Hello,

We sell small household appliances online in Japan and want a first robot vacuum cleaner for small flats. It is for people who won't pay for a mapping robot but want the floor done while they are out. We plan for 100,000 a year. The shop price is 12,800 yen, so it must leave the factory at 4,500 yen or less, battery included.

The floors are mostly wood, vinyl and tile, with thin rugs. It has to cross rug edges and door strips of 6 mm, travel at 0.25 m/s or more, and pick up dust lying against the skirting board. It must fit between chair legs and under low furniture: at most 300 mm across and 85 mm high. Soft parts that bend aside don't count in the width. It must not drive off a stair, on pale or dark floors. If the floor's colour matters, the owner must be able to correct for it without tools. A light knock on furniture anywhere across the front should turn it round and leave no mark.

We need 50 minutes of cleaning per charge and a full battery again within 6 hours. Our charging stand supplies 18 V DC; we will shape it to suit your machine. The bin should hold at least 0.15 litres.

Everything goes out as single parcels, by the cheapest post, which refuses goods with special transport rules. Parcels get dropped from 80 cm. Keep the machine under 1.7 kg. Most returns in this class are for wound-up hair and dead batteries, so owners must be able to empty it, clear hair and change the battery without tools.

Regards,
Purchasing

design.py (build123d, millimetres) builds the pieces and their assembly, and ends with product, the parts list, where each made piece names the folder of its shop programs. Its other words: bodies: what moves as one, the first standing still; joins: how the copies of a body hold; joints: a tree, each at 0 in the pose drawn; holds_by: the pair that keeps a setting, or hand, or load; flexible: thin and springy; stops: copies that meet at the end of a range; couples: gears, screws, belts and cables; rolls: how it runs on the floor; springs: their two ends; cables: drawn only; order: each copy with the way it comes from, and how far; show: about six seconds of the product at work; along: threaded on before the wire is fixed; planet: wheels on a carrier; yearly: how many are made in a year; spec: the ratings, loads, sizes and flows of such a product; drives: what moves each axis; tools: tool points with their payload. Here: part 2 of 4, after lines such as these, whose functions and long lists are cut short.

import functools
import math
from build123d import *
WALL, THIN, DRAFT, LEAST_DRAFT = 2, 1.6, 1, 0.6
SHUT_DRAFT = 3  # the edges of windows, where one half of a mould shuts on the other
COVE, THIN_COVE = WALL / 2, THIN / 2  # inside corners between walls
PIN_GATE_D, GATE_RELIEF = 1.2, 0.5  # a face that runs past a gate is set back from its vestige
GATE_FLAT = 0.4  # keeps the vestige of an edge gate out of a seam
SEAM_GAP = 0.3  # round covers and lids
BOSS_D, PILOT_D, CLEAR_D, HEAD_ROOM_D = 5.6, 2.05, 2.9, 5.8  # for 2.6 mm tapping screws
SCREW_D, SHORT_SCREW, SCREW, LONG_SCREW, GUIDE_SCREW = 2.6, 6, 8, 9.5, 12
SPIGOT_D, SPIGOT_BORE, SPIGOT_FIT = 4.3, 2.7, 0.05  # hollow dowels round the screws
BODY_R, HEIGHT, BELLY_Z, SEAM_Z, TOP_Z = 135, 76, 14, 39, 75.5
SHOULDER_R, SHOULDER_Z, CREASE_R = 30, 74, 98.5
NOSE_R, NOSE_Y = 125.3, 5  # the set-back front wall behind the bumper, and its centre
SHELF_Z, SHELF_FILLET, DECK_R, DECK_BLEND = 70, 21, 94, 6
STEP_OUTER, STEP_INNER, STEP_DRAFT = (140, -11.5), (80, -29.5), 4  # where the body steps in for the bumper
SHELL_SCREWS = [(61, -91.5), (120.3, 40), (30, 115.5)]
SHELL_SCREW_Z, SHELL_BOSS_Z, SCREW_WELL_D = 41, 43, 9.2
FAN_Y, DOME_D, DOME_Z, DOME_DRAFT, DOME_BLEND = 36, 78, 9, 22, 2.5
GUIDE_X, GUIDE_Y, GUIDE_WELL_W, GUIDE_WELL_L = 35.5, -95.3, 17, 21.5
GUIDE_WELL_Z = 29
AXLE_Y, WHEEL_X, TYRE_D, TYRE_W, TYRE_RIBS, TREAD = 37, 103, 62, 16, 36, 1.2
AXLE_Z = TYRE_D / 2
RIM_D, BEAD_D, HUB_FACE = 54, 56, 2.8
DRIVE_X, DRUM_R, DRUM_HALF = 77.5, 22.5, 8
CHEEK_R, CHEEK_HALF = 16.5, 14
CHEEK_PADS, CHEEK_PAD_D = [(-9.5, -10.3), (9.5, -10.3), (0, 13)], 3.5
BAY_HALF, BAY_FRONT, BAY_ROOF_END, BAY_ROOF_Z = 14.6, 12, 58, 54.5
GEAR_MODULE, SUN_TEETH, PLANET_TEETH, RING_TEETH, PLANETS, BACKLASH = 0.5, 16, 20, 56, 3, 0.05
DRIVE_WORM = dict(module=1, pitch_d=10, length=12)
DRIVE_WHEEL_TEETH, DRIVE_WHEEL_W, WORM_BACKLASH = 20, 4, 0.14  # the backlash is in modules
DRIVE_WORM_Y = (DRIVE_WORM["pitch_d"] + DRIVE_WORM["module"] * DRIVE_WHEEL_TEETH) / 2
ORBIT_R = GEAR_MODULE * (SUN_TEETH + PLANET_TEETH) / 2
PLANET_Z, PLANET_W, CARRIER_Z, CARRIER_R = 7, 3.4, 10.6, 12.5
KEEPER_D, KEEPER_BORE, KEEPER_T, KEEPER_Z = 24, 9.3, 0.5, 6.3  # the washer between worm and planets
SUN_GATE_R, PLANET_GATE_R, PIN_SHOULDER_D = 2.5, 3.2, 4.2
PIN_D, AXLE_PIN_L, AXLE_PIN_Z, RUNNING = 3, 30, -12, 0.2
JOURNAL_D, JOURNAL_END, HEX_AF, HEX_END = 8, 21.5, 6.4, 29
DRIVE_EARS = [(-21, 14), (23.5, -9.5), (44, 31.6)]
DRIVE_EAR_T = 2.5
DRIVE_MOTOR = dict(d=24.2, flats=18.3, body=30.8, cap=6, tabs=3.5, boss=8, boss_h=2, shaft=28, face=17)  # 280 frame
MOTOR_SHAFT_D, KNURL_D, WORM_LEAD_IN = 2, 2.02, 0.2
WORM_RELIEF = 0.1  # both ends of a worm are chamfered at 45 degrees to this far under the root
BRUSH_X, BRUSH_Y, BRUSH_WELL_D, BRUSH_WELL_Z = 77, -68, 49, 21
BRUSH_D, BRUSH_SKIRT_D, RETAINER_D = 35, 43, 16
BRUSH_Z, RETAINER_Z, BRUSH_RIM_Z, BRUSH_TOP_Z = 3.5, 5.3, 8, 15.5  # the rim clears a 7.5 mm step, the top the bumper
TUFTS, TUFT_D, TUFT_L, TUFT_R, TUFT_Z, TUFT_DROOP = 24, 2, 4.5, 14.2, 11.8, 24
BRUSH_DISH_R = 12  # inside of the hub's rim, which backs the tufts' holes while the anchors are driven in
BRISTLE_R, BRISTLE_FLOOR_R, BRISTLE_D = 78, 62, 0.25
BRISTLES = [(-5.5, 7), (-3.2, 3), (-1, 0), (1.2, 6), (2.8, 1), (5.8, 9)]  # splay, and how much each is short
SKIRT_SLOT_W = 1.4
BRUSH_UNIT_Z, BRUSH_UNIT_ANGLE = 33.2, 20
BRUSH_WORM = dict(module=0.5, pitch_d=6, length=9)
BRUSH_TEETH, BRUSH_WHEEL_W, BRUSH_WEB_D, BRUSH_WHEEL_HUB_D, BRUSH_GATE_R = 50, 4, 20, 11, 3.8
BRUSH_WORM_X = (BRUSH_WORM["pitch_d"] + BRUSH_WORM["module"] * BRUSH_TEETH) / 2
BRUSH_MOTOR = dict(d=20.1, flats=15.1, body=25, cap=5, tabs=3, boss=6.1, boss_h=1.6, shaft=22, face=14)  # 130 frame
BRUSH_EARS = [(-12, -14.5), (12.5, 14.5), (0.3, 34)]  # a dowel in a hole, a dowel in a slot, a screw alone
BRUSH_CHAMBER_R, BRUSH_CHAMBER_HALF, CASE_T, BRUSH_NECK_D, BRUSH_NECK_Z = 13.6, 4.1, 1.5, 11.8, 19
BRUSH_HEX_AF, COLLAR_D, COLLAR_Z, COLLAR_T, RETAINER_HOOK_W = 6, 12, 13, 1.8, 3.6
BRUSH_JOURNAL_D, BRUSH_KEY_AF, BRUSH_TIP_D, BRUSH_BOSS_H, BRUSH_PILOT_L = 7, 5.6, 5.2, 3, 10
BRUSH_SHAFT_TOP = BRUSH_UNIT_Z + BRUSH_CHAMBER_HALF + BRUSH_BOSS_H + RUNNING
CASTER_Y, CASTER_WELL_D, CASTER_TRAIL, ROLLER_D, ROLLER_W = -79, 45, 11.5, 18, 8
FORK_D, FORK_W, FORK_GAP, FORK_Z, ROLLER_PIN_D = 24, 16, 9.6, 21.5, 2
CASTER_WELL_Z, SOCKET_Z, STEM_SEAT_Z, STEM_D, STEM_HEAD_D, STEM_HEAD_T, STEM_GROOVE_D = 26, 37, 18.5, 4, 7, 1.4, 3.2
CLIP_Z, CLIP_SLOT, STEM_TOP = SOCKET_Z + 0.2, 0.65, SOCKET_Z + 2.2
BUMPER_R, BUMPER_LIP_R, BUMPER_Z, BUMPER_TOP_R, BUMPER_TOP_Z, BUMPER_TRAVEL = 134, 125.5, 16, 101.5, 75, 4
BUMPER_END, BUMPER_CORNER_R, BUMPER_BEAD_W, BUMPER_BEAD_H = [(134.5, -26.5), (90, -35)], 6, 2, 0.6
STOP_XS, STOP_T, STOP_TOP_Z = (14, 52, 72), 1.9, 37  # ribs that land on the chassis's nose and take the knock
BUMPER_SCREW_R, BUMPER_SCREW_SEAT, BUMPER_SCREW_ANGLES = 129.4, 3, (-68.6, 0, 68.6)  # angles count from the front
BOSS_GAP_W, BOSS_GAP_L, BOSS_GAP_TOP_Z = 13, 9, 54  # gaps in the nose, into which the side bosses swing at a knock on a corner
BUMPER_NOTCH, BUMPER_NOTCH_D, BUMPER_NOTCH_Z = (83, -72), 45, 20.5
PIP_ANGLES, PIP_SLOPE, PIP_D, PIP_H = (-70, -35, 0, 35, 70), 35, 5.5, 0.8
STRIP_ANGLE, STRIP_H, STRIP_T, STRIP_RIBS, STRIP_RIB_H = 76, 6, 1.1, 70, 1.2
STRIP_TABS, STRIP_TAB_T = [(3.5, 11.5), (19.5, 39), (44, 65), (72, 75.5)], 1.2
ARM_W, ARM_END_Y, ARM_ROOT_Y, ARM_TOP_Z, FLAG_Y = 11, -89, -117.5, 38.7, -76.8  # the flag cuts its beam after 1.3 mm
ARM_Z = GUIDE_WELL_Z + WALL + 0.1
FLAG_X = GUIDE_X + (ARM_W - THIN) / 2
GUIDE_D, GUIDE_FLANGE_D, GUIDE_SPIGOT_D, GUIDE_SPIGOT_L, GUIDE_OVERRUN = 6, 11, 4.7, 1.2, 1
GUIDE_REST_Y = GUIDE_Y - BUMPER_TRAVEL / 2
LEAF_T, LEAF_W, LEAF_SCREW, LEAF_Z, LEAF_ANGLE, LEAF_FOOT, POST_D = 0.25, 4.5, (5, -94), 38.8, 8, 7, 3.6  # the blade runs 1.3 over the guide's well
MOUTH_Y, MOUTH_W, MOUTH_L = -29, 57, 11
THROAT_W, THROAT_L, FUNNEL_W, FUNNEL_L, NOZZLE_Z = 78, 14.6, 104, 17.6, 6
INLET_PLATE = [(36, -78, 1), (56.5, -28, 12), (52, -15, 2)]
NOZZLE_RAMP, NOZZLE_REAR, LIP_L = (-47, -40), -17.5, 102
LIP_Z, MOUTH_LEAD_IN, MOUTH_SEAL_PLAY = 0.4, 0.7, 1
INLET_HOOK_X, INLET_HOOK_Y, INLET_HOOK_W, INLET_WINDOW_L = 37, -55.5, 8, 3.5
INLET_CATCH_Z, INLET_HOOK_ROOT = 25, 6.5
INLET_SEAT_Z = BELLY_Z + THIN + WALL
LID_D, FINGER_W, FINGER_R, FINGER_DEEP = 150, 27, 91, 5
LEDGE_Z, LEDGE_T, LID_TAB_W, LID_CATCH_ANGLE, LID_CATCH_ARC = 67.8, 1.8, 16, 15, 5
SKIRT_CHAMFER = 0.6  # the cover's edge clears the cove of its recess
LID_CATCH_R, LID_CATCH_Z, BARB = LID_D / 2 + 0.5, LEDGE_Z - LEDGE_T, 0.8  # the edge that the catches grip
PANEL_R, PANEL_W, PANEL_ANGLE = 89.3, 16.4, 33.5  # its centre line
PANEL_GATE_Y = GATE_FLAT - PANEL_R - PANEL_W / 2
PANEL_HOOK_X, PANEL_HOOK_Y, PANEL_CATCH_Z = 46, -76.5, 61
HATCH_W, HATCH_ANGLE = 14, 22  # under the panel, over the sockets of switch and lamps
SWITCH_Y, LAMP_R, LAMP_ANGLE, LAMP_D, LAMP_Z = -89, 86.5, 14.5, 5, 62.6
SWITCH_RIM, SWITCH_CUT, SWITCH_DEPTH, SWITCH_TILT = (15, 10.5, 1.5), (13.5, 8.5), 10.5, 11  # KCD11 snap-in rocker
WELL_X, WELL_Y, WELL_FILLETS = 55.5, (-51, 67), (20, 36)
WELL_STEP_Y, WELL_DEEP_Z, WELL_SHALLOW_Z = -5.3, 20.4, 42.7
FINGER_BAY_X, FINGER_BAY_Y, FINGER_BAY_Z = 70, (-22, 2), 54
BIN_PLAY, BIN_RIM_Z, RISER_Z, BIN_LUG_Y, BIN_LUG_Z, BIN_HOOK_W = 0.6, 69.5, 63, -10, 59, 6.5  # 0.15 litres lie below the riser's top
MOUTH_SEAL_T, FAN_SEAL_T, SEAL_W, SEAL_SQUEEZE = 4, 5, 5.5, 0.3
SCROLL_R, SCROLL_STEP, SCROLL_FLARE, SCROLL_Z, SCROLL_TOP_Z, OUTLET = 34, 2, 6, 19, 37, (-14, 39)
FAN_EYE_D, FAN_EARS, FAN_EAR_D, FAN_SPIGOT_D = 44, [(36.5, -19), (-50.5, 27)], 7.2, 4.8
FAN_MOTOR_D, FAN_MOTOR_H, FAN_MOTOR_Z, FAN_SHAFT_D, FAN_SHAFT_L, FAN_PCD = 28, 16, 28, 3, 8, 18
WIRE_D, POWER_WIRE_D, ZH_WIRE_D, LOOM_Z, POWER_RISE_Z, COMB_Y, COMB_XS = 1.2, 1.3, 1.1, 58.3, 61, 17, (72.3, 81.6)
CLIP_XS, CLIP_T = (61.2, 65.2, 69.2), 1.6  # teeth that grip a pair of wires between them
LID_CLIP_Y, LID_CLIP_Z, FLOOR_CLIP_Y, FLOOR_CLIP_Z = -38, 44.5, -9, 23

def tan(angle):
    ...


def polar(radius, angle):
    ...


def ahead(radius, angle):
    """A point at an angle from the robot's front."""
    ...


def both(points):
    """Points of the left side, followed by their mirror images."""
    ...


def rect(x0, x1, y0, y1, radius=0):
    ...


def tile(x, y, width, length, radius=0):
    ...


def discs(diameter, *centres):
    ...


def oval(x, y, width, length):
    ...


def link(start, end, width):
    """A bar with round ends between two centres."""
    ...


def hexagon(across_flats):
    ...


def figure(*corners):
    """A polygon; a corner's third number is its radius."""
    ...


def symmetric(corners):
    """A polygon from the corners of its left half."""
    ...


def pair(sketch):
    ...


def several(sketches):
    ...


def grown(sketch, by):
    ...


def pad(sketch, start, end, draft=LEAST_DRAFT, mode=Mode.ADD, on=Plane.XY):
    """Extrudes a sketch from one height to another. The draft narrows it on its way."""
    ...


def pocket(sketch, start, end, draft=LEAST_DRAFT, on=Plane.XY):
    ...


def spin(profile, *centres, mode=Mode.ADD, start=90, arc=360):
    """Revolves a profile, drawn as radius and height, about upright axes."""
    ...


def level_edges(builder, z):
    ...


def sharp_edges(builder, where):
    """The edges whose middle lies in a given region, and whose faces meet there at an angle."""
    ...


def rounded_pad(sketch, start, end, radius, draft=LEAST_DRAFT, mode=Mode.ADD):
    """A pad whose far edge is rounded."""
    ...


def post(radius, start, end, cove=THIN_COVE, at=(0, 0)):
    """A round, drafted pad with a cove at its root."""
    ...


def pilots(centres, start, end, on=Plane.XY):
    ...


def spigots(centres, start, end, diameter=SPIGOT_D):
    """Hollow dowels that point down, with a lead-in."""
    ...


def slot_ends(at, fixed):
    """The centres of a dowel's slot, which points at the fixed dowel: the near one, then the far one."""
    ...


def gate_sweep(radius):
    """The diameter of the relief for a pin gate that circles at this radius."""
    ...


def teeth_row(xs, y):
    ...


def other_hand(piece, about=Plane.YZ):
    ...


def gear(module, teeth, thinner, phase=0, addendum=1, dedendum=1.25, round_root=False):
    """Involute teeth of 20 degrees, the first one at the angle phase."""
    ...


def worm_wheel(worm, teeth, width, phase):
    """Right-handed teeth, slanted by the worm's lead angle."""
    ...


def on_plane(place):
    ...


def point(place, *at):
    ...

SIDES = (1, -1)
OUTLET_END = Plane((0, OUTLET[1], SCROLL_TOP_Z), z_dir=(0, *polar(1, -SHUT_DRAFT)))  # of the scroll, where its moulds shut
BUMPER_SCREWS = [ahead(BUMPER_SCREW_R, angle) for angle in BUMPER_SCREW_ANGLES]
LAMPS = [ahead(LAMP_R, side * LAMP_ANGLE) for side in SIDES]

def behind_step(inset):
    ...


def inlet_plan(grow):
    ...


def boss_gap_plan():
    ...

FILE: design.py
# ---------------------------------------------------------------- top shell, cover and panel

@functools.cache
def upper_body(inset):
    """The top shell as one solid, or the same a wall further in."""
    top, shoulder, shelf = TOP_Z - inset, SHOULDER_Z - inset, SHELF_Z - inset
    with BuildPart() as body:
        spin(figure((0, SEAM_Z), (BODY_R - inset, SEAM_Z), (BODY_R - 0.6 - inset, shoulder, SHOULDER_R - inset),
                    (CREASE_R + 3.5 - inset / 4, shoulder), (CREASE_R - inset / 4, top), (0, top)), start=-90)
        pad(behind_step(inset), SEAM_Z, HEIGHT, STEP_DRAFT, Mode.INTERSECT)
        spin(figure((0, SEAM_Z), (NOSE_R - inset, SEAM_Z), (NOSE_R - 0.55 - inset, shelf, SHELF_FILLET - inset), (0, shelf)), (0, NOSE_Y), start=180, arc=180)
        spin(figure((0, shelf), (DECK_R + 2.5 - 0.65 * inset, shelf), (DECK_R - 0.65 * inset, top), (0, top)))
        corners = [body.edges().sort_by_distance((x, y, (shelf + top) / 2))[0] for x, y in both([(DECK_R - 2 - inset, STEP_INNER[1] + 6 + inset)])]
        fillet(corners, DECK_BLEND + inset)
        if inset == 0:  # the cove where nose and shelf meet the step and the deck
            fillet(sharp_edges(body, lambda at: SEAM_Z + 1 < at.Z < shelf + 0.01 and abs(at.X) < NOSE_R), COVE)
        if inset == WALL:  # and those inside, under the shoulder and under the deck
            fillet(sharp_edges(body, lambda at: at.Z > SEAM_Z + 1 and math.hypot(at.X, at.Y) > CREASE_R + 3.5 and at.Y < 0 and
                               (at.Z > shelf + 1 or abs(at.X) > NOSE_R)), COVE)
            fillet(sharp_edges(body, lambda at: at.Z > top - 0.01 and at.Y < 0), COVE)
    return body.part


def bin_plan(grow):
    (front, rear), (front_r, rear_r) = WELL_Y, WELL_FILLETS
    return symmetric([(WELL_X + grow, front - grow, front_r + grow), (WELL_X + grow, rear + grow, rear_r + grow)])


def bin_form(grow, sink, top, floor_r, step_r):
    """The stepped tub of well and bin: deep over the mouth, shallow over the fan. floor_r rounds its edges, step_r the corner under the step."""
    with BuildPart() as form:
        pad(bin_plan(grow + (top - LEDGE_Z) * tan(DRAFT)), top, WELL_DEEP_Z - sink, DRAFT)
        pocket(rect(-BODY_R, BODY_R, WELL_STEP_Y - 0.4 + grow, BODY_R), WELL_DEEP_Z - sink, WELL_SHALLOW_Z - sink, DRAFT)
        fillet(level_edges(form, WELL_SHALLOW_Z - sink).sort_by(Axis.Y)[0], step_r)
        fillet(sharp_edges(form, lambda at: at.Z < top - 1), floor_r)
    return form.part


def panel_plan(grow, angle=PANEL_ANGLE):
    with BuildSketch() as plan:
        with BuildLine() as middle:
            CenterArc((0, 0), PANEL_R, -90 - angle, 2 * angle)
        SlotArc(middle.line.edge(), PANEL_W + 2 * grow)
    return plan.sketch


@functools.cache
def top_wells(grow):
    """What is sunk into the top, or the same grown by a wall."""
    thin, above = grow * LEDGE_T / WALL, HEIGHT + 1
    radius, ledge, skin = LID_D / 2 + SEAM_GAP + 0.1 + thin, LEDGE_Z - thin, TOP_Z - grow
    rim = [(radius, skin, COVE), (radius + WALL, skin), (radius + WALL, above)] if grow == WALL else [(radius, above)]
    with BuildPart() as bay:
        plan = rect(WELL_X - 10, FINGER_BAY_X + thin, FINGER_BAY_Y[0] - thin, FINGER_BAY_Y[1] + thin, 5 + thin)
        rounded_pad(plan, LEDGE_Z + 1, FINGER_BAY_Z - thin, COVE + thin, DRAFT)
    with BuildPart() as wells:
        spin(figure((0, ledge), (radius - 0.1, ledge, COVE), *rim, (0, above)))
        add([bin_form(thin, thin, LEDGE_Z + 1, COVE + thin, COVE + LEDGE_T - thin), bay.part, other_hand(bay.part)])
        if grow == WALL:  # coves under the finger bays, then under the ledge
            fillet(sharp_edges(wells, lambda at: at.Z < ledge - 0.1), COVE)
            fillet(sharp_edges(wells, lambda at: abs(at.Z - ledge) < 0.01), COVE)
        pad(panel_plan(SEAM_GAP + thin), above, SHELF_Z - THIN - thin, DRAFT)
        ball = (FINGER_W ** 2 / 4 + FINGER_DEEP ** 2) / (2 * FINGER_DEEP)
        with Locations(Location((0, FINGER_R - FINGER_W / 2, TOP_Z - FINGER_DEEP + ball), (0, 90, 0))):
            Sphere(ball + thin, rotation=(0, 0, 180))
    return wells.part


@functools.cache
def shell_room(inset):
    """All that lies under the top shell's skin."""
    with BuildPart() as room:
        add(upper_body(inset))
        pad(tile(0, 0, 3 * BODY_R, 3 * BODY_R), SEAM_Z, -HEIGHT, 0)
        add(top_wells(inset), mode=Mode.SUBTRACT)
    return room.part


def lid_window():
    """Where the cover's tab enters the wall of its recess."""
    return rect(-LID_TAB_W / 2 - 0.5, LID_TAB_W / 2 + 0.5, 1.3 - LID_D / 2, -2.6 - LID_D / 2)


def shell_gaps():
    """They carry the chassis's gaps for the bumper's side bosses on upward."""
    with BuildPart() as gaps:
        pad(boss_gap_plan(), SEAM_Z - 1, BOSS_GAP_TOP_Z, SHUT_DRAFT)
    return gaps.part


def at_lid_catches(profile, arc=LID_CATCH_ARC, mode=Mode.ADD):
    for side in SIDES:
        spin(profile, mode=mode, start=90 + side * LID_CATCH_ANGLE - arc / 2, arc=arc)


@functools.cache
def make_top_shell():
    recess_floor = SHELF_Z - THIN
    with BuildPart() as room:
        add(shell_room(WALL))
        pocket(discs(BOSS_D + 0.7, *both(SHELL_SCREWS)), HEIGHT, SHELL_BOSS_Z)  # screw bosses
        pocket(pair(tile(PANEL_HOOK_X + 1.1, PANEL_HOOK_Y, 1.7, 6)), recess_floor, PANEL_CATCH_Z)  # catches of the panel
    with BuildPart() as shell:
        add(upper_body(0))
        pad(discs(LID_D + 10), SEAM_Z, BELLY_Z, 0)
        add(room.part, mode=Mode.SUBTRACT)
        add(top_wells(0), mode=Mode.SUBTRACT)
        add(shell_gaps(), mode=Mode.SUBTRACT)
        # openings under the cover and the panel
        pocket(oval(0, MOUTH_Y, THROAT_W + 2 * SEAL_W + 2, THROAT_L + 2 * SEAL_W + 2), BELLY_Z, WELL_DEEP_Z + 1, 0)
        pocket(discs(FAN_EYE_D + 2 * SEAL_W + 1, (0, FAN_Y)), SEAM_Z, WELL_SHALLOW_Z + 1, 0)
        pocket(lid_window(), LEDGE_Z - 3, LEDGE_Z + 1.8, 0)
        at_lid_catches(rect(LID_CATCH_R - 2.9, LID_CATCH_R, LID_CATCH_Z - 1, HEIGHT), LID_CATCH_ARC + 1.6, Mode.SUBTRACT)
        pocket(several([panel_plan((HATCH_W - PANEL_W) / 2, HATCH_ANGLE), pair(tile(PANEL_HOOK_X - 1, PANEL_HOOK_Y, 2.6, 6.6))]), recess_floor - 3, recess_floor + 1, 0)
        for centre, depth in zip(SHELL_SCREWS, (21, 17, 21)):
            pilots(both([centre]), SHELL_BOSS_Z, SHELL_BOSS_Z + depth)
    return shell.part


def cover_gaps():
    slits = [Rot(Z=side * LID_CATCH_ANGLE + way * 3.4) * tile(0, LID_D / 2, 1.9, 6) for side in SIDES for way in SIDES]
    with BuildPart() as gaps:
        pad(several([tile(0, LID_D / 2, FINGER_W - 4.7, 8), *slits]), LEDGE_Z - 0.5, HEIGHT - WALL, SHUT_DRAFT)
    return gaps.part


@functools.cache
def make_top_cover():
    radius, under, skirt, edge = LID_D / 2, HEIGHT - WALL, 1.3, LEDGE_Z + SKIRT_CHAMFER
    with BuildPart() as cover:
        spin(figure((0, HEIGHT), (radius - 0.1, HEIGHT, 0.8), (radius, edge), (radius - SKIRT_CHAMFER, LEDGE_Z), (radius - skirt, LEDGE_Z),
                    (radius - skirt - 0.1, under), (0, under)), start=45)
        # under the disc: a ring that holds the bin down, ribs, the tab, two catches and a gap for the finger
        spin(figure((30, under), (31.2, under), (31.1, BIN_RIM_Z + THIN), (30.1, BIN_RIM_Z + THIN)))
        pad(several(Rot(Z=30 + 60 * k) * rect(-0.6, 0.6, 30.5, radius - 0.8) for k in range(6)), under, under - 2, 0)
        pad(rect(-LID_TAB_W / 2, LID_TAB_W / 2, -radius + 1.1, -radius - 2.1), LEDGE_Z, LEDGE_Z + 1.7, 0)
        tip, z = LID_CATCH_R + BARB, LID_CATCH_Z  # they go in on 30 degrees and let go on 40, at about 20 N
        at_lid_catches(figure((radius - skirt, LEDGE_Z), (radius, edge), (radius + 0.03, z + 0.5), (tip, z - 1), (tip, z - 1.3), (radius - 0.1, z - 3.7), (radius - skirt + 0.2, z - 3.7)))
        add(cover_gaps(), mode=Mode.SUBTRACT)
    return cover.part


def panel_hook():
    x, under = PANEL_HOOK_X, SHELF_Z - THIN
    return figure((x - 1.3, under), (x, under), (x, PANEL_CATCH_Z - 0.1), (x + 0.3 + BARB, PANEL_CATCH_Z - 0.1), (x + 0.3 + BARB, PANEL_CATCH_Z - 0.6),
                  (x - 0.1, PANEL_CATCH_Z - 2.7), (x - 1.1, PANEL_CATCH_Z - 2.7))


def make_control_panel():
    under = SHELF_Z - THIN
    with BuildPart() as panel:
        pad(panel_plan(0) & rect(-BODY_R, BODY_R, PANEL_GATE_Y, 0), under, SHELF_Z, DRAFT)
        pad(discs(LAMP_D + 2.8, *LAMPS), under, LAMP_Z + 1, DRAFT)
        pad(pair(panel_hook()), -PANEL_HOOK_Y - 2.5, -PANEL_HOOK_Y + 2.5, 0, on=Plane.XZ)
        pocket(discs(LAMP_D + 0.3, *LAMPS), LAMP_Z + 1, HEIGHT)
        pocket(tile(0, SWITCH_Y, *SWITCH_CUT), under - 1, HEIGHT, 0)
    return panel.part


# ---------------------------------------------------------------- bumper

def bumper_sector():
    (x0, y0), (x1, y1) = BUMPER_END
    outer = x0 + 10, y0 + 10 * (y0 - y1) / (x0 - x1)
    return symmetric([(x1, y1), outer, (outer[0], -2 * BODY_R)])


def bumper_plan(inset):
    """The top half seen from above, or the same inside its beaded edge."""
    with BuildSketch() as plan:
        add(grown(bumper_sector(), -inset))
        Circle(BUMPER_TOP_R - 0.6 + inset, mode=Mode.SUBTRACT)
        fillet(plan.vertices().sort_by_distance((0, 0, 0))[:2], BUMPER_CORNER_R - inset)
    return plan.sketch


def bumper_profile(inset, end_z, corner_r):
    """From the seam to one edge. The inner face leans more than the outer, for the moulds shut along it at both ends."""
    lean = abs(end_z - SEAM_Z) * tan(SHUT_DRAFT) if inset > 0 else 0.5
    return figure((1, SEAM_Z), (BUMPER_R - inset, SEAM_Z), (BUMPER_R - lean - inset, end_z, corner_r - inset), (1, end_z))


def bumper_top_profile(inset):
    return bumper_profile(inset, BUMPER_TOP_Z - inset, SHOULDER_R)


def bumper_bottom_profile(inset):
    return bumper_profile(inset, BUMPER_Z + inset, 7.5)


def half_ring(profile):
    with BuildPart() as ring:
        spin(profile, start=180, arc=180)
    return ring.part


def strip_tabs(profile, play, mode):
    with BuildPart() as tabs:
        for start, end in STRIP_TABS:
            spin(profile, start=start - 90 - play, arc=end - start + 2 * play)
    add([tabs.part, other_hand(tabs.part)], mode=mode)


def strip_rebates():
    strip_tabs(rect(BUMPER_R - 3, BUMPER_R + 1, SEAM_Z - STRIP_TAB_T / 2, SEAM_Z + STRIP_TAB_T / 2), 0.2, Mode.SUBTRACT)


@functools.cache
def make_bumper_top():
    with BuildPart() as room:
        add(half_ring(bumper_top_profile(WALL)))
        pocket(discs(BOSS_D + 0.7, *BUMPER_SCREWS), HEIGHT, SEAM_Z)  # screw bosses
        pocket(several(Rot(Z=angle) * rect(-1.6, 1.6, -BUMPER_SCREW_R, -BODY_R) for angle in BUMPER_SCREW_ANGLES), HEIGHT, SEAM_Z)
    ball = (PIP_D ** 2 / 4 + PIP_H ** 2) / (2 * PIP_H)
    pip_r, pip_z = BUMPER_R - SHOULDER_R - 0.1, BUMPER_TOP_Z - SHOULDER_R
    with BuildPart() as pip:
        spin(discs(2 * ball, (0, PIP_H - ball)) & rect(0, ball, -0.8, ball))
    with BuildPart() as bead:
        add(half_ring(bumper_top_profile(-BUMPER_BEAD_H)))
        pocket(bumper_plan(BUMPER_BEAD_W + 0.6), HEIGHT, SEAM_Z)
    with BuildPart() as top:
        add([half_ring(bumper_top_profile(0)), bead.part])
        add(room.part, mode=Mode.SUBTRACT)
        pad(bumper_plan(0), SEAM_Z, HEIGHT, DRAFT, Mode.INTERSECT)
        add([Rot(Z=angle - 90) * Pos(pip_r, 0, pip_z) * Rot(Y=90 - PIP_SLOPE) * Pos(Z=SHOULDER_R) * pip.part for angle in PIP_ANGLES])
        pad(discs(PILOT_D + 2.2, *BUMPER_SCREWS), SEAM_Z, SEAM_Z - 1, 0)
        pilots(BUMPER_SCREWS, SEAM_Z - 1, SEAM_Z + 13)
        strip_rebates()
    return top.part


@functools.cache
def make_bumper_bottom():
    half, screw_z = ARM_W / 2, SEAM_Z - BUMPER_SCREW_SEAT
    with BuildPart() as arm:
        pad(rect(GUIDE_X - half, GUIDE_X + half, ARM_ROOT_Y, ARM_END_Y - 0.8), ARM_Z, ARM_Z + THIN, 0)
        pad(several(tile(x, (ARM_END_Y - 0.8 - BODY_R) / 2, THIN, ARM_END_Y - 0.8 + BODY_R) for x in (2 * GUIDE_X - FLAG_X, FLAG_X)), ARM_Z, ARM_TOP_Z)
        pad(rect(FLAG_X - THIN / 2, FLAG_X + THIN / 2, ARM_END_Y - 2, FLAG_Y), ARM_Z, ARM_TOP_Z)
        pad(discs(POST_D, (GUIDE_X, ARM_END_Y - POST_D / 2)), ARM_Z, ARM_TOP_Z)
        pad(discs(GUIDE_D + 1, (GUIDE_X, GUIDE_REST_Y)) + tile(GUIDE_X, GUIDE_REST_Y, ARM_W - THIN, 4.4), ARM_Z, ARM_TOP_Z)
        pad(several(tile(x, -BODY_R + 10, THIN + 0.4, 20) for x in (2 * GUIDE_X - FLAG_X, FLAG_X)), BUMPER_Z, ARM_Z)
        pocket(discs(2 * BUMPER_LIP_R), BUMPER_Z, ARM_Z, SHUT_DRAFT)
        pilots([(GUIDE_X, GUIDE_REST_Y)], ARM_Z, ARM_TOP_Z)
        pocket(discs(GUIDE_SPIGOT_D + 0.1, (GUIDE_X, GUIDE_REST_Y)), ARM_Z, ARM_Z + GUIDE_SPIGOT_L + 0.1, 0)
    with BuildPart() as stops:
        pad(pair(several(rect(x - STOP_T / 2, x + STOP_T / 2, -BODY_R, 0) for x in STOP_XS)), BUMPER_Z, STOP_TOP_Z)
        pocket(discs(2 * BUMPER_LIP_R), BUMPER_Z, ARM_Z, SHUT_DRAFT)
        pocket(discs(2 * NOSE_R, (0, NOSE_Y - BUMPER_TRAVEL)), SEAM_Z, 0, DRAFT)
    with BuildPart() as bead:
        add(half_ring(bumper_bottom_profile(-BUMPER_BEAD_H)))
        pocket(grown(bumper_sector(), -BUMPER_BEAD_W - 0.5), BUMPER_Z - 1, SEAM_Z)
    with BuildPart() as room:
        add(half_ring(bumper_bottom_profile(WALL)))
        pocket(discs(HEAD_ROOM_D + 2.6, *BUMPER_SCREWS), BUMPER_Z, SEAM_Z)
        add([arm.part, other_hand(arm.part), stops.part], mode=Mode.SUBTRACT)
    with BuildPart() as bottom:
        add(half_ring(bumper_bottom_profile(0)))
        add(bead.part)
        add(room.part, mode=Mode.SUBTRACT)
        pocket(discs(2 * BUMPER_LIP_R) - discs(HEAD_ROOM_D + 2.6, *BUMPER_SCREWS), BUMPER_Z - 1, BUMPER_Z + WALL, 0)
        pad(bumper_sector(), SEAM_Z, 0, DRAFT, Mode.INTERSECT)
        pocket(discs(BUMPER_NOTCH_D, *both([BUMPER_NOTCH])), BUMPER_Z - 1, BUMPER_NOTCH_Z, SHUT_DRAFT)
        pocket(discs(HEAD_ROOM_D, *BUMPER_SCREWS), BUMPER_Z - 1, screw_z)
        pocket(discs(CLEAR_D, *BUMPER_SCREWS), screw_z, SEAM_Z, 0)
        pocket(discs(PILOT_D + 2.4, *BUMPER_SCREWS), SEAM_Z - 1.1, SEAM_Z, 0)
        strip_rebates()
    return bottom.part


def make_bumper_strip():
    low, high, face = SEAM_Z - STRIP_H / 2, SEAM_Z + STRIP_H / 2, BUMPER_R + STRIP_T
    pitch, rib_d = 2 * STRIP_ANGLE / STRIP_RIBS, 4.4
    ribs = [ahead(face + STRIP_RIB_H - rib_d / 2, pitch * (k + 0.5) - STRIP_ANGLE) for k in range(STRIP_RIBS)]
    inside = BUMPER_R - WALL - 0.1
    with BuildPart() as strip:
        spin(rect(BUMPER_R, face, low, high), start=-90 - STRIP_ANGLE, arc=2 * STRIP_ANGLE)
        pad(discs(rib_d, *ribs) - discs(2 * BUMPER_R + STRIP_T), low, high, 0)
        tab = rect(inside, face - 0.1, SEAM_Z - STRIP_TAB_T / 2 - 0.1, SEAM_Z + STRIP_TAB_T / 2 + 0.1) + rect(inside - 1.1, inside, SEAM_Z - 1.6, SEAM_Z + 1.6)
        strip_tabs(tab, 0, Mode.ADD)
    return strip.part


def make_bumper_guide():
    """Its origin is where the screw's head bears."""
    neck, spigot = ARM_Z - (GUIDE_WELL_Z - RUNNING - CASE_T), GUIDE_SPIGOT_D / 2
    tip = neck + GUIDE_SPIGOT_L
    with BuildPart() as guide:
        spin(figure((CLEAR_D / 2, 0), (GUIDE_FLANGE_D / 2, 0), (GUIDE_FLANGE_D / 2, CASE_T), (GUIDE_D / 2, CASE_T), (GUIDE_D / 2, neck),
                    (spigot, neck), (spigot, tip - 0.5), (spigot - 0.35, tip), (CLEAR_D / 2, tip)))
    return guide.part



def motor_pocket(motor, along, grow, corner=0.5):
    """The plan of the box that holds a motor's can by its flats; it lies along x, at y = along."""
    return rect(motor["face"] - 0.05 - grow, motor["face"] + motor["body"] + 0.15 + grow, along - motor["d"] / 2 - 0.1 - grow, along + motor["d"] / 2 + 0.1 + grow, grow + corner)


def motor_bores(motor, along, on=Plane.YZ):
    """Half round seats for a motor's two bearings and its shaft's tip, and slots for its terminals."""
    rear, tip = motor["face"] + motor["body"], motor["face"] - motor["shaft"]
    pocket(discs(motor["boss"] + 0.1, (along, 0)), motor["face"] - 3, rear + 3, 0, on)
    pocket(discs(MOTOR_SHAFT_D + 0.1, (along, 0)), tip - 1, 0, 0, on)
    pocket(several(tile(along + way * motor["d"] / 3, 0, 2, 4) for way in SIDES), rear - 1, rear + 3, 0, on)


def drive_room():
    """The hollow of one half of a wheel's gearbox."""
    worm_r = DRIVE_WORM["pitch_d"] / 2 + DRIVE_WORM["module"] + 0.7
    with BuildPart() as room:
        rounded_pad(discs(2 * (DRUM_R - THIN)), 0, DRUM_HALF - THIN, THIN_COVE)
        rounded_pad(rect(-8.5, DRIVE_MOTOR["face"] - THIN, DRIVE_WORM_Y - worm_r, DRIVE_WORM_Y + worm_r, 1), 0, DRUM_HALF - THIN, THIN_COVE)
        pocket(rect(-11, -8.5, DRIVE_WORM_Y - 2.6, DRUM_R, 0.3), DRUM_HALF, 0)  # carries the tip of the motor's shaft
        rounded_pad(motor_pocket(DRIVE_MOTOR, DRIVE_WORM_Y, 0, 1), 0, DRIVE_MOTOR["flats"] / 2, THIN_COVE)
    return room.part


def drive_blank(ear_height):
    """The outside of one half, growing from the seam at z = 0 toward +z."""
    top = BAY_ROOF_Z - AXLE_Z
    towards = [(0, 0), (0, 0), (DRIVE_EARS[2][0], DRIVE_WORM_Y)]
    with BuildPart() as blank:
        pad(discs(2 * DRUM_R), 0, DRUM_HALF)
        fillet(blank.edges().group_by(Axis.Z)[-1], 0.8)
        pad(rect(-12.5, DRIVE_MOTOR["face"], 0, top, 1.5), 0, DRUM_HALF)
        post(CHEEK_R, DRUM_HALF, CHEEK_HALF)
        for x, y in CHEEK_PADS:  # they fit between the drafted walls of the bay, which so take the moment of the overhung wheel
            pad(discs(CHEEK_PAD_D, (x, y)), CHEEK_HALF, BAY_HALF - 0.05 - (AXLE_Z - BELLY_Z + y) * tan(LEAST_DRAFT), 10)
        rounded_pad(motor_pocket(DRIVE_MOTOR, DRIVE_WORM_Y, THIN, 1), 0, DRIVE_MOTOR["flats"] / 2 + THIN, THIN_COVE + THIN)
        for ear, root in zip(DRIVE_EARS, towards):
            pad(link(root, ear, BOSS_D), 0, ear_height)
    return blank.part


def drive_shell(ear_height):
    with BuildPart() as shell:
        add(drive_blank(ear_height))
        add(drive_room(), mode=Mode.SUBTRACT)
        motor_bores(DRIVE_MOTOR, DRIVE_WORM_Y)
    return shell.part


@functools.cache
def make_outer_shell_left():
    with BuildPart() as shell:
        add(drive_shell(DRUM_HALF - 1))
        ring = gear(GEAR_MODULE, RING_TEETH, -BACKLASH, 90 + 180 / RING_TEETH, addendum=1.25, dedendum=0.85)
        pocket(ring, DRUM_HALF - THIN, CHEEK_HALF - THIN, 0)
        post(JOURNAL_D / 2 + WALL + 0.05, CHEEK_HALF, JOURNAL_END - RUNNING, COVE / 2)
        pocket(discs(JOURNAL_D + RUNNING), CARRIER_Z + THIN, JOURNAL_END)
        pocket(discs(JOURNAL_D + RUNNING + 0.8), CHEEK_HALF - THIN, CHEEK_HALF - THIN + 0.45, 45)
        pocket(discs(PILOT_D + 2.2, *DRIVE_EARS), 0, 0.8, 0)
        pilots(DRIVE_EARS, 0, DRUM_HALF)
    return shell.part


@functools.cache
def make_inner_shell_right():
    with BuildPart() as shell:
        add(drive_shell(DRIVE_EAR_T))
        rounded_pad(discs(2 * (CHEEK_R - THIN - 1.1)), DRUM_HALF - THIN, CHEEK_HALF - THIN, THIN_COVE, mode=Mode.SUBTRACT)
        post(PIN_D / 2 + 2, CHEEK_HALF - THIN, DRIVE_WHEEL_W / 2 + RUNNING)
        pocket(discs(PIN_D + 0.1), 0, CHEEK_HALF - THIN, 0)
        pad(discs(PILOT_D + 2.1, *DRIVE_EARS), 0, -0.7, 0)
        pocket(discs(SCREW_D + 0.1, *DRIVE_EARS), -1, DRUM_HALF, 0)
    return shell.part


def make_outer_shell_right():
    return other_hand(make_outer_shell_left(), Plane.XY)


def make_inner_shell_left():
    return other_hand(make_inner_shell_right(), Plane.XY)


def make_sun_wheel():
    """The worm's wheel and the sun in one; the drum between them carries the planets' washer."""
    half, shoulder = DRIVE_WHEEL_W / 2, KEEPER_Z
    with BuildPart() as wheel:
        worm_wheel(DRIVE_WORM, DRIVE_WHEEL_TEETH, DRIVE_WHEEL_W, 90 + 180 / DRIVE_WHEEL_TEETH)
        pad(discs(16.6), half, shoulder, 2)
        pocket(discs(13.5) - discs(PIN_D + 3.4), -half, shoulder - THIN, DRAFT)
        pad(gear(GEAR_MODULE, SUN_TEETH, BACKLASH, 90), shoulder, PLANET_Z + PLANET_W, 0)
        for end in (-half, PLANET_Z + PLANET_W):
            pocket(discs(PIN_D + 0.24), end, (PLANET_Z + PLANET_W - half) / 2)
    return wheel.part


def make_planet_washer():
    """It keeps the planets on their pins, 0.8 clear of the worm with all end play taken up."""
    with BuildPart() as washer:
        pad(discs(KEEPER_D) - discs(KEEPER_BORE), 0, KEEPER_T, 0)
    return washer.part


def make_planet():
    with BuildPart() as planet:
        pad(gear(GEAR_MODULE, PLANET_TEETH, BACKLASH, 90 + 180 / PLANET_TEETH), 0, PLANET_W, 0)
        pocket(discs(PIN_D + 0.1), 0, PLANET_W, 0)
        chamfer(planet.edges().filter_by(GeomType.CIRCLE).filter_by(lambda edge: edge.is_closed), 0.3)
    return planet.part


def make_carrier():
    plate_top, pins = CARRIER_Z + THIN, [polar(ORBIT_R, 90 + 360 * k / PLANETS) for k in range(PLANETS)]
    with BuildPart() as carrier:
        pad(discs(2 * CARRIER_R), CARRIER_Z, plate_top, 0)
        reliefs = [discs(gate_sweep(SUN_GATE_R)), discs(gate_sweep(PLANET_GATE_R), *pins) - discs(PIN_SHOULDER_D, *pins)]
        pocket(several(reliefs), CARRIER_Z, CARRIER_Z + GATE_RELIEF, 0)  # for the gates of sun and planets
        pad(discs(PIN_D, *pins), CARRIER_Z, PLANET_Z, 0)
        chamfer(carrier.edges().group_by(Axis.Z)[0], 0.3)
        pad(discs(JOURNAL_D), plate_top, JOURNAL_END)
        pad(hexagon(HEX_AF), JOURNAL_END, HEX_END)
        chamfer(carrier.edges().group_by(Axis.Z)[-1], 0.3)
        pocket(discs(PIN_D + 0.04), CARRIER_Z, AXLE_PIN_Z + AXLE_PIN_L, 0)  # the axle pin lies shut in between this floor and the inner shell's
        pilots([(0, 0)], HEX_END, JOURNAL_END - 2)
    return carrier.part


def tyre_span():
    middle = WHEEL_X - DRIVE_X
    return middle - TYRE_W / 2, middle, middle + TYRE_W / 2


def make_wheel_hub():
    inner, middle, outer = tyre_span()
    rim, bead, boss, lean, face = RIM_D / 2, BEAD_D / 2, HEX_AF / 2 + 2.3, 0.1, outer - HUB_FACE
    with BuildPart() as hub:
        spin(figure((CLEAR_D / 2, JOURNAL_END), (boss - lean, JOURNAL_END), (boss, HEX_END, COVE), (rim - 2, HEX_END, COVE),
                    (rim - 1.8, inner + 0.3), (rim - lean, inner + 0.3), (rim, middle - 1.5), (bead, middle - 0.7), (bead, middle + 0.7),
                    (rim, middle + 1.5), (rim - lean, outer - 0.3), (rim - 1.8, outer - 0.3), (rim - 3.5, face, COVE), (CLEAR_D / 2, face)))
        pad(several(Rot(Z=30 + 60 * k) * rect(HEX_AF / 2 + 1, rim - 1.2, -0.6, 0.6) for k in range(6)), HEX_END, JOURNAL_END + 2)
        pocket(hexagon(HEX_AF + 0.1), JOURNAL_END, HEX_END)
    return hub.part


def make_tyre():
    inner, middle, outer = tyre_span()
    bore, groove, base, tip = RIM_D / 2 - 0.6, BEAD_D / 2 - 0.6, TYRE_D / 2 - TREAD, TYRE_D / 2
    with BuildPart() as tyre:
        spin(figure((bore, inner), (tip - 0.8, inner), (tip, inner + 0.8), (tip, outer - 0.8), (tip - 0.8, outer), (bore, outer),
                    (bore, middle + 1.5), (groove, middle + 0.7), (groove, middle - 0.7), (bore, middle - 1.5)), start=90)
        gap = figure((base, -0.8), (tip + 0.3, -1.35), (tip + 0.3, 1.35), (base, 0.8))
        pocket(several(Rot(Z=360 * (k + 0.5) / TYRE_RIBS) * gap for k in range(TYRE_RIBS)), inner, outer, 0)
    return tyre.part


def worm_groove(module, pitch_d, length):
    """Half widths of the groove at its root and at the tip, with both radii."""
    root_r, tip_r = pitch_d / 2 - 1.25 * module, pitch_d / 2 + module
    half = (math.pi / 4 + WORM_BACKLASH / 2) * module
    return root_r, half - 1.25 * module * tan(20), tip_r, half + module * tan(20)

def worm(module, pitch_d, length):
    """One right-handed start; at z = 0 its thread stands at +x."""
    lead = math.pi * module
    root_r, root_half, tip_r, tip_half = worm_groove(module, pitch_d, length)
    over, bore, end, face_r = 0.1 * module, MOTOR_SHAFT_D / 2, length / 2, root_r - WORM_RELIEF
    crest = end - (tip_r - face_r)
    section = figure((root_r, -root_half), (tip_r + over, -tip_half - over * tan(20)), (tip_r + over, tip_half + over * tan(20)), (root_r, root_half))
    turn = sweep((Plane.XZ.location * section).face(), Edge.make_helix(lead, lead, pitch_d / 2), is_frenet=True, mode=Mode.PRIVATE)
    turns = math.ceil(length / lead / 2 + 0.5)
    with BuildPart() as screw:
        spin(figure((bore, WORM_LEAD_IN - end), (bore + WORM_LEAD_IN, -end), (face_r, -end), (tip_r, -crest), (tip_r, crest), (face_r, end), (bore, end)), start=77)
        for k in range(-turns - 1, turns):
            add(Pos(Z=(k + 0.5) * lead) * turn, mode=Mode.SUBTRACT)
    return screw.part


def make_drive_worm():
    return worm(**DRIVE_WORM)


def make_brush_worm():
    return worm(**BRUSH_WORM)


# ---------------------------------------------------------------- side brushes

def brush_room(way):
    """The hollow of the lid (way 1) or the case (way -1). The motor lies along +y, at -x."""
    with BuildPart() as room:
        pad(discs(2 * BRUSH_CHAMBER_R), 0, way * BRUSH_CHAMBER_HALF)
        pad(tile(-BRUSH_WORM_X, 3.5, 2 * BRUSH_CHAMBER_HALF, 18), 0, way * BRUSH_CHAMBER_HALF)
        pad(Rot(Z=90) * motor_pocket(BRUSH_MOTOR, BRUSH_WORM_X, 0), 0, way * BRUSH_MOTOR["flats"] / 2)
    return room.part


def brush_blank(way):
    height = way * (BRUSH_CHAMBER_HALF + CASE_T)
    fixed, slotted, plain = BRUSH_EARS
    ears = [((0, 0), fixed), ((0, 0), slot_ends(slotted, fixed)[1]), ((-BRUSH_WORM_X, plain[1]), plain)]
    with BuildPart() as blank:
        pad(discs(2 * (BRUSH_CHAMBER_R + CASE_T)), 0, height)
        pad(tile(-BRUSH_WORM_X, 3, 2 * (BRUSH_CHAMBER_HALF + CASE_T), 22, 1.5), 0, height)
        pad(Rot(Z=90) * motor_pocket(BRUSH_MOTOR, BRUSH_WORM_X, CASE_T), 0, way * (BRUSH_MOTOR["flats"] / 2 + CASE_T))
        for root, ear in ears:
            pad(link(root, ear, BOSS_D + 1.2), 0, way * CASE_T, 0)
    return blank.part


def brush_half(way):
    with BuildPart() as half:
        add(brush_blank(way))
        add(brush_room(way), mode=Mode.SUBTRACT)
        motor_bores(BRUSH_MOTOR, -BRUSH_WORM_X, Plane(origin=(0, 0, 0), x_dir=(1, 0, 0), z_dir=(0, 1, 0)))
    return half.part


@functools.cache
def make_brush_case_left():
    neck, (fixed, slotted, plain), seat = BRUSH_NECK_Z - BRUSH_UNIT_Z, BRUSH_EARS, SPIGOT_D + SPIGOT_FIT
    with BuildPart() as case:
        add(brush_half(-1))
        pad(discs(BRUSH_NECK_D + 0.3), -BRUSH_CHAMBER_HALF - 1, neck)
        pocket(discs(BRUSH_JOURNAL_D + RUNNING - 0.1), neck, 0)
        pocket(several([discs(seat, fixed), link(*slot_ends(slotted, fixed), seat), discs(CLEAR_D, plain)]), 0, -WALL, 0)
    return case.part


@functools.cache
def make_brush_lid_left():
    with BuildPart() as lid:
        add(brush_half(1))
        pad(discs(BRUSH_TIP_D + 3.4), BRUSH_CHAMBER_HALF + 1, BRUSH_CHAMBER_HALF + BRUSH_BOSS_H, 0)
        relief_d, ceiling = gate_sweep(BRUSH_GATE_R), BRUSH_CHAMBER_HALF + GATE_RELIEF
        pad(discs(relief_d + 2 * CASE_T), ceiling, ceiling + CASE_T, 0)
        pocket(discs(relief_d), 0, ceiling, 0)  # for the wheel's gate
        pocket(discs(BRUSH_TIP_D + RUNNING), 0, BRUSH_CHAMBER_HALF + BRUSH_BOSS_H, 0)
        spigots(BRUSH_EARS[:2], 0, 0.2 - CASE_T)
        pocket(several([discs(SPIGOT_BORE, *BRUSH_EARS[:2]), discs(CLEAR_D, BRUSH_EARS[2])]), -WALL, WALL, 0)
        square, roof = Rot(Z=BRUSH_UNIT_ANGLE) * Pos(-BRUSH_X, -BRUSH_Y), BRUSH_MOTOR["flats"] / 2 + 1
        pad(square * teeth_row(CLIP_XS, LID_CLIP_Y), roof, LID_CLIP_Z + 4 - BRUSH_UNIT_Z)  # they keep the wires clear of the top shell
        pad(square * teeth_row(COMB_XS, LID_CLIP_Y), roof, LOOM_Z + 3 - BRUSH_UNIT_Z)
    return lid.part


def make_brush_case_right():
    return other_hand(make_brush_case_left())


def make_brush_lid_right():
    return other_hand(make_brush_lid_left())


def make_brush_wheel():
    hub_half, half = BRUSH_CHAMBER_HALF - RUNNING, BRUSH_WHEEL_W / 2
    with BuildPart() as wheel:
        worm_wheel(BRUSH_WORM, BRUSH_TEETH, BRUSH_WHEEL_W, 180 / BRUSH_TEETH)
        pocket(discs(BRUSH_WEB_D), -half, -THIN / 2, 0)
        pocket(discs(BRUSH_WEB_D), THIN / 2, half, 0)
        for way in SIDES:
            pad(discs(BRUSH_WHEEL_HUB_D), way * THIN / 2, way * hub_half)
        pocket(hexagon(BRUSH_KEY_AF - 0.04), -hub_half, hub_half)
    return wheel.part


def make_brush_shaft():
    """Heights are those above the floor. A washer-head screw in its tip keeps it in the case when the brush is pulled off."""
    collar_top, key = COLLAR_Z + COLLAR_T, BRUSH_CHAMBER_HALF - RUNNING
    top, foot, tip = BRUSH_SHAFT_TOP, BRUSH_Z + 3.8, BRUSH_TIP_D / 2 - 0.04
    with BuildPart() as shaft:
        pad(discs(COLLAR_D), COLLAR_Z, collar_top, 0)
        chamfer(shaft.edges().group_by(Axis.Z)[0], 0.6)
        pad(hexagon(BRUSH_HEX_AF), COLLAR_Z, foot)
        chamfer(shaft.edges().group_by(Axis.Z)[0], 0.3)
        pad(discs(BRUSH_JOURNAL_D), collar_top, BRUSH_UNIT_Z - key)
        pad(hexagon(BRUSH_KEY_AF), BRUSH_UNIT_Z - key, BRUSH_UNIT_Z + key)
        spin(figure((0, BRUSH_UNIT_Z), (tip + 0.1, BRUSH_UNIT_Z), (tip, top - 0.3), (tip - 0.3, top), (0, top)))
        pilots([(0, 0)], top, top - BRUSH_PILOT_L)
        pocket(discs(3.2), foot, top - BRUSH_PILOT_L)
    return shaft.part


def tuft_places():
    return [Rot(Z=360 * k / TUFTS) * Pos(TUFT_R, 0, TUFT_Z) * Rot(Y=TUFT_DROOP) for k in range(TUFTS)]


def brush_hub_blank():
    """The hub as moulded. Heights are those above the floor. Its cone rides up a step and lifts the caster half way."""
    radius, recess, skirt, seat, top = BRUSH_D / 2, RETAINER_D / 2 + 0.4, BRUSH_SKIRT_D / 2, RETAINER_Z, BRUSH_TOP_Z
    boss = BRUSH_HEX_AF / 2 + 1.8
    with BuildPart() as hub:
        spin(figure((0, seat), (recess, seat), (recess + 0.1, BRUSH_Z), (recess + 1, BRUSH_Z, 2), (radius - 0.1, BRUSH_RIM_Z, 0.6), (radius, top - 3.5),
                    (skirt, top - 1.5), (skirt, top), (skirt - 1, top), (radius - 1.5, top - 1.4), (BRUSH_DISH_R + 0.1, top - 1.8), (BRUSH_DISH_R, BRUSH_RIM_Z - 1, COVE),
                    (recess + 2, seat + 0.9, THIN_COVE), (recess + 1, seat + THIN), (boss, seat + THIN, THIN_COVE), (boss - 0.1, COLLAR_Z), (0, COLLAR_Z)), start=7.5)
        pocket(several(Rot(Z=360 * k / TUFTS) * rect(radius + 1, skirt + 1, -SKIRT_SLOT_W / 2, SKIRT_SLOT_W / 2) for k in range(TUFTS)), TUFT_Z, top, 0)
        pocket(hexagon(BRUSH_HEX_AF + 0.15), COLLAR_Z, seat + THIN)
        pocket(pair(rect(5.2, recess - 0.1, -2.1, 2.1)), seat - 1, COLLAR_Z, 0)
    return hub.part


def make_brush_hub():
    with BuildPart() as hub:
        add(brush_hub_blank())
        with Locations(*[place * Pos(X=TUFT_L / 2) * Rot(Y=90) for place in tuft_places()]):
            Cylinder(TUFT_D / 2, TUFT_L, mode=Mode.SUBTRACT)
    return hub.part


def retainer_hook():
    """It lets go on 55 degrees: a pull of about 13 N on the brush takes both off."""
    x, foot, catch = COLLAR_D / 2 + 0.1, RETAINER_Z, COLLAR_Z + COLLAR_T + 0.05
    return figure((x, foot), (x + 1.3, foot), (x + 1.1, catch + 2.2), (x + 0.2, catch + 2.2), (x - 0.7, catch + 0.9), (x - 0.7, catch + 0.45), (x + 0.1, catch - 0.1))


def make_brush_retainer():
    with BuildPart() as hooks:
        pad(pair(retainer_hook()), -RETAINER_D, RETAINER_D, 0, on=Plane.XZ)
        pad(tile(0, 0, 2 * RETAINER_D, RETAINER_HOOK_W), RETAINER_Z, BRUSH_NECK_Z, SHUT_DRAFT, Mode.INTERSECT)
    with BuildPart() as retainer:
        pad(discs(RETAINER_D), RETAINER_Z, BRUSH_Z + 0.2, 0)
        fillet(retainer.edges().group_by(Axis.Z)[0], 0.6)
        add(hooks.part)
        pocket(pair(rect(COLLAR_D / 2 - 1.6, COLLAR_D / 2 + 0.1, -2, 2)), BRUSH_Z, RETAINER_Z, 0)
    return retainer.part


def make_tuft():
    """A bunch of nylon bristles, placed as in the hub. The floor bends them, and their ends lie on it. Six stand for all."""
    root, floor = tuft_places()[0], BRISTLE_D / 2 + 0.01
    with BuildPart() as tuft:
        pad(discs(TUFT_D + 0.05), 0, TUFT_L, 0, on=on_plane(root * Rot(Y=90)))
        for k, (splay, short) in enumerate(BRISTLES):
            x, y, z = point(root, TUFT_L - 0.3, 0.24 * (k - 2.5), 0.28 * (-1) ** k)
            upright = Pos(x, y) * Rot(Z=splay) * Plane.XZ.location
            with BuildLine(on_plane(upright), mode=Mode.PRIVATE) as path:
                flat = Line((BRISTLE_R - short - x, floor), (BRISTLE_FLOOR_R - x, floor))
                TangentArc(flat @ 1, (0, z), tangent=flat % 1)
            tip = path.wire()
            sweep(Plane(tip @ 0, z_dir=tip % 0) * discs(BRISTLE_D), tip)
    return tuft.part


# ---------------------------------------------------------------- caster; heights are those above the floor

def make_caster_fork():
    top, axle = FORK_Z + WALL, (CASTER_TRAIL, ROLLER_D / 2)
    with BuildPart() as legs:
        pad(rect(-FORK_W / 2, FORK_W / 2, -7, CASTER_TRAIL + 3.8), top, 0)
        pocket(rect(-FORK_GAP / 2, FORK_GAP / 2, -4.2, FORK_D), 0, FORK_Z)
        side = figure((-8, top), (-8, 16.5), (-4, 13.5), (CASTER_TRAIL - 1, axle[1] - 3.5, 4), (CASTER_TRAIL + 4, axle[1] - 3.5, 3), (CASTER_TRAIL + 4, top))
        pad(side, -FORK_W, FORK_W, 0, Mode.INTERSECT, Plane.YZ)
        for x in SIDES:  # the groove along each leg
            pocket(rect(-FORK_D, FORK_D, 0, FORK_Z - 4) - Pos(0, 1.5) * side.face() - rect(CASTER_TRAIL + 2.6, FORK_D, 0, top), x * (FORK_GAP / 2 + 1.1), x * (FORK_GAP / 2 + 2.1), 0, Plane.YZ)
    with BuildPart() as fork:
        pad(discs(FORK_D), top, FORK_Z, 0)
        add(legs.part)
        pad(discs(STEM_D + 4), top, CASTER_WELL_Z, 0)
        pad(link((0, 0), (0, -2), STEM_HEAD_D + 0.2), FORK_Z, STEM_SEAT_Z)
        pocket(discs(STEM_D - 0.06), STEM_SEAT_Z, CASTER_WELL_Z, 0)
        pocket(discs(ROLLER_PIN_D - 0.05, axle), -FORK_W, FORK_W, 0, Plane.YZ)
    return fork.part


def make_caster_roller():
    radius, half, bore = ROLLER_D / 2, ROLLER_W / 2, ROLLER_PIN_D / 2 + 0.08
    with BuildSketch() as section:
        with BuildLine():
            crown = ThreePointArc((radius - 1.6, half), (radius, 0), (radius - 1.6, -half))
            side = Polyline(crown @ 0, (radius - 2.9, half), (radius - 3.1, 1), (3, 1), (2.8, half + 0.5), (bore + 0.3, half + 0.5), (bore, half + 0.2), (bore, 0))
            mirror(side, Plane.XZ)
        make_face()
    with BuildPart() as roller:
        spin(section.sketch)
    return roller.part


def make_caster_stem():
    head, radius, groove = STEM_SEAT_Z - STEM_HEAD_T, STEM_D / 2, STEM_GROOVE_D / 2
    with BuildPart() as stem:
        spin(figure((0, head), (STEM_HEAD_D / 2, head, 0.4), (STEM_HEAD_D / 2, STEM_SEAT_Z), (radius, STEM_SEAT_Z), (radius, CLIP_Z), (groove, CLIP_Z), (groove, CLIP_Z + CLIP_SLOT),
                    (radius, CLIP_Z + CLIP_SLOT), (radius, STEM_TOP - 0.3), (radius - 0.3, STEM_TOP), (0, STEM_TOP)))
    return stem.part


# ---------------------------------------------------------------- inlet

def funnel(grow):
    throat_z = BELLY_Z - 1
    with BuildPart() as horn:
        loft([Pos(Z=z) * oval(0, MOUTH_Y, width + 2 * grow, length + 2 * min(grow, THIN)).face() for z, width, length in ((NOZZLE_Z, FUNNEL_W, FUNNEL_L), (throat_z, THROAT_W, THROAT_L))], ruled=True)
        pad(oval(0, MOUTH_Y, THROAT_W + 2 * grow, THROAT_L + 2 * min(grow, THIN)), throat_z, INLET_SEAT_Z)
    return horn.part


def nozzle(inset):
    (ramp_top, ramp_foot), top = NOZZLE_RAMP, BELLY_Z + THIN
    with BuildPart() as hump:
        pad(grown(symmetric(INLET_PLATE), -inset - 0.2), top, NOZZLE_Z + inset, 2)
        rear = NOZZLE_REAR - 4 * inset
        if inset:
            roots = [(rear, top), (ramp_top + inset, top), (ramp_top + inset, BELLY_Z + inset / 2)]
        else:  # with a cove at each
            roots = [(rear - 0.05, BELLY_Z, THIN_COVE), (rear + 1, BELLY_Z), (rear + 1, top), (ramp_top - 1, top), (ramp_top - 1, BELLY_Z), (ramp_top, BELLY_Z, THIN)]
        side = figure((ramp_foot + inset / 2, NOZZLE_Z + inset), (rear - 0.3, NOZZLE_Z + inset), *roots)
        pad(side, -BODY_R, BODY_R, 0, Mode.INTERSECT, Plane.YZ)
    return hump.part


def inlet_hook():
    y, top, catch = INLET_HOOK_Y, BELLY_Z + THIN, INLET_CATCH_Z + 0.05
    return figure((y, top), (y + 0.15, catch), (y + 0.3 + BARB, catch), (y + 0.3 + BARB, catch + 0.5), (y, catch + 2.5), (y - 1, catch + 2.5), (y - 1.4, top))


@functools.cache
def make_inlet_frame():
    top = BELLY_Z + THIN
    with BuildPart() as hooks:
        pad(inlet_hook(), -BODY_R, BODY_R, 0, on=Plane.YZ)
        pad(pair(tile(INLET_HOOK_X, INLET_HOOK_Y, INLET_HOOK_ROOT, 10)), top, INLET_CATCH_Z + 3, SHUT_DRAFT, Mode.INTERSECT)
    with BuildPart() as frame:
        pad(inlet_plan(0), top, BELLY_Z, 0)
        add(nozzle(0))
        add(nozzle(THIN) - funnel(3), mode=Mode.SUBTRACT)  # cored from above
        rounded_pad(pair(oval(48.5, MOUTH_Y + 6, 7, 5)), top, NOZZLE_Z + 4.5, THIN_COVE, DRAFT, Mode.SUBTRACT)
        pad(oval(0, MOUTH_Y, THROAT_W + 2 * THIN, THROAT_L + 2 * THIN), BELLY_Z - 1, INLET_SEAT_Z)
        add(funnel(0), mode=Mode.SUBTRACT)
        pocket(oval(0, MOUTH_Y, THROAT_W + 2 * MOUTH_LEAD_IN, THROAT_L + 2 * MOUTH_LEAD_IN), INLET_SEAT_Z, INLET_SEAT_Z - WALL, 30)  # leads the bin's spout in
        pocket(pair(tile(INLET_HOOK_X, INLET_HOOK_Y + INLET_WINDOW_L / 2, INLET_HOOK_W, INLET_WINDOW_L)), top, BELLY_Z, -2)
        add(hooks.part)
        split(bisect_by=Plane.YZ.offset(frame.part.bounding_box().max.X - GATE_FLAT), keep=Keep.BOTTOM)
    return frame.part


def lip_section():
    """It trails just over the floor: it stops grit under the mouth, and the air must come in from the front. A step folds it back with about 2 N."""
    y = NOZZLE_REAR - 0.3
    return [(y + 0.2, 12.4), (y + 1.5, 12.4), (y + 1.4, 6.6), (y + 3.9, LIP_Z + 0.4), (y + 3.1, LIP_Z), (y + 0.02, 6.3)]


def make_inlet_lip():
    with BuildPart() as lip:
        pad(figure(*lip_section()), -LIP_L / 2, LIP_L / 2, 0, on=Plane.YZ)
    return lip.part


# ---------------------------------------------------------------- fan; heights are those above the floor

def scroll_plan(grow, outlet_end):
    step, radius, tongue_x = SCROLL_STEP / 2, SCROLL_R + grow, OUTLET[0] + grow
    with BuildSketch() as plan:
        with BuildLine():
            first = CenterArc((step, -step), radius, 0, math.degrees(math.acos((tongue_x - step) / radius)))
            second = CenterArc((-step, -step), radius + SCROLL_STEP, -90, 90)
            third = CenterArc((-step - SCROLL_FLARE, step), radius + 2 * SCROLL_STEP, 180, 90)
            Line(third @ 1, second @ 0)
            left = -step - SCROLL_FLARE - radius - 2 * SCROLL_STEP
            Polyline((left, step), (left, outlet_end), (tongue_x, outlet_end), first @ 1)
        make_face()
    return plan.sketch


def fan_ears():
    """The first has a slot for its dowel, the second a hole."""
    return several(link(0.6 * tip, tip, FAN_EAR_D) for tip in (slot_ends(*FAN_EARS)[1], Vector(FAN_EARS[1])))


def scroll_room():
    with BuildPart() as room:
        rounded_pad(scroll_plan(0, OUTLET[1] + 3), SCROLL_TOP_Z, SCROLL_Z + CASE_T, THIN_COVE)
        split(bisect_by=OUTLET_END, keep=Keep.BOTTOM)
    return room.part


def fan_motor_screws():
    return [polar(FAN_PCD / 2, 90 + 120 * k) for k in range(3)]


def make_fan_housing():
    cup_r, cup_top, seat = FAN_MOTOR_D / 2 + 0.7, FAN_MOTOR_Z + CASE_T, FAN_SPIGOT_D - SPIGOT_FIT
    wall_r, floor, outside = cup_r + CASE_T, SCROLL_Z + CASE_T, THIN_COVE + CASE_T
    with BuildPart() as housing:
        pad(scroll_plan(THIN, OUTLET[1]), SCROLL_TOP_Z, SCROLL_Z)
        fillet(level_edges(housing, SCROLL_Z).sort_by(Axis.Y)[:-1], outside)
        split(bisect_by=OUTLET_END, keep=Keep.BOTTOM)
        pad(fan_ears(), SCROLL_TOP_Z, SCROLL_TOP_Z - CASE_T, 0)
        add(scroll_room(), mode=Mode.SUBTRACT)
        spin(figure((0, SCROLL_Z), (wall_r + WALL, SCROLL_Z), (wall_r + WALL, floor), (wall_r, floor, THIN_COVE), (wall_r - 0.1, cup_top, outside), (0, cup_top)))
        spin(figure((0, SCROLL_Z - 1), (cup_r + 3, SCROLL_Z - 1), (cup_r + 3, SCROLL_Z), (cup_r, SCROLL_Z, outside), (cup_r - 0.1, FAN_MOTOR_Z, THIN_COVE), (0, FAN_MOTOR_Z)), mode=Mode.SUBTRACT)
        pocket(several([discs(8.2), discs(2.3, *fan_motor_screws())]), FAN_MOTOR_Z, cup_top, 0)
        pocket(several([link(*slot_ends(*FAN_EARS), seat), discs(seat, FAN_EARS[1])]), SCROLL_TOP_Z - WALL, SCROLL_TOP_Z, 0)
    return housing.part


def fan_seal_z():
    return WELL_SHALLOW_Z - FAN_SEAL_T * (1 - SEAL_SQUEEZE)


def make_fan_cover():
    top = SCROLL_TOP_Z + CASE_T
    with BuildPart() as cover:
        pad(scroll_plan(THIN, OUTLET[1]) + fan_ears(), SCROLL_TOP_Z, top, 0)
        pad(discs(FAN_EYE_D + 2 * SEAL_W), top, fan_seal_z(), 0)
        spokes = several(Rot(Z=36 * k) * rect(0, FAN_EYE_D, -0.6, 0.6) for k in range(10))
        pocket(discs(FAN_EYE_D) - discs(12) - (discs(29.2) - discs(26.8)) - spokes.faces(), SCROLL_TOP_Z, HEIGHT, 0)  # finger guard
        spigots(FAN_EARS, SCROLL_TOP_Z, SCROLL_TOP_Z - CASE_T - 1, FAN_SPIGOT_D)  # tight in the housing's ears, and on into the chassis's posts
        pocket(discs(SPIGOT_BORE, *FAN_EARS), SCROLL_Z, top, 0)
    return cover.part
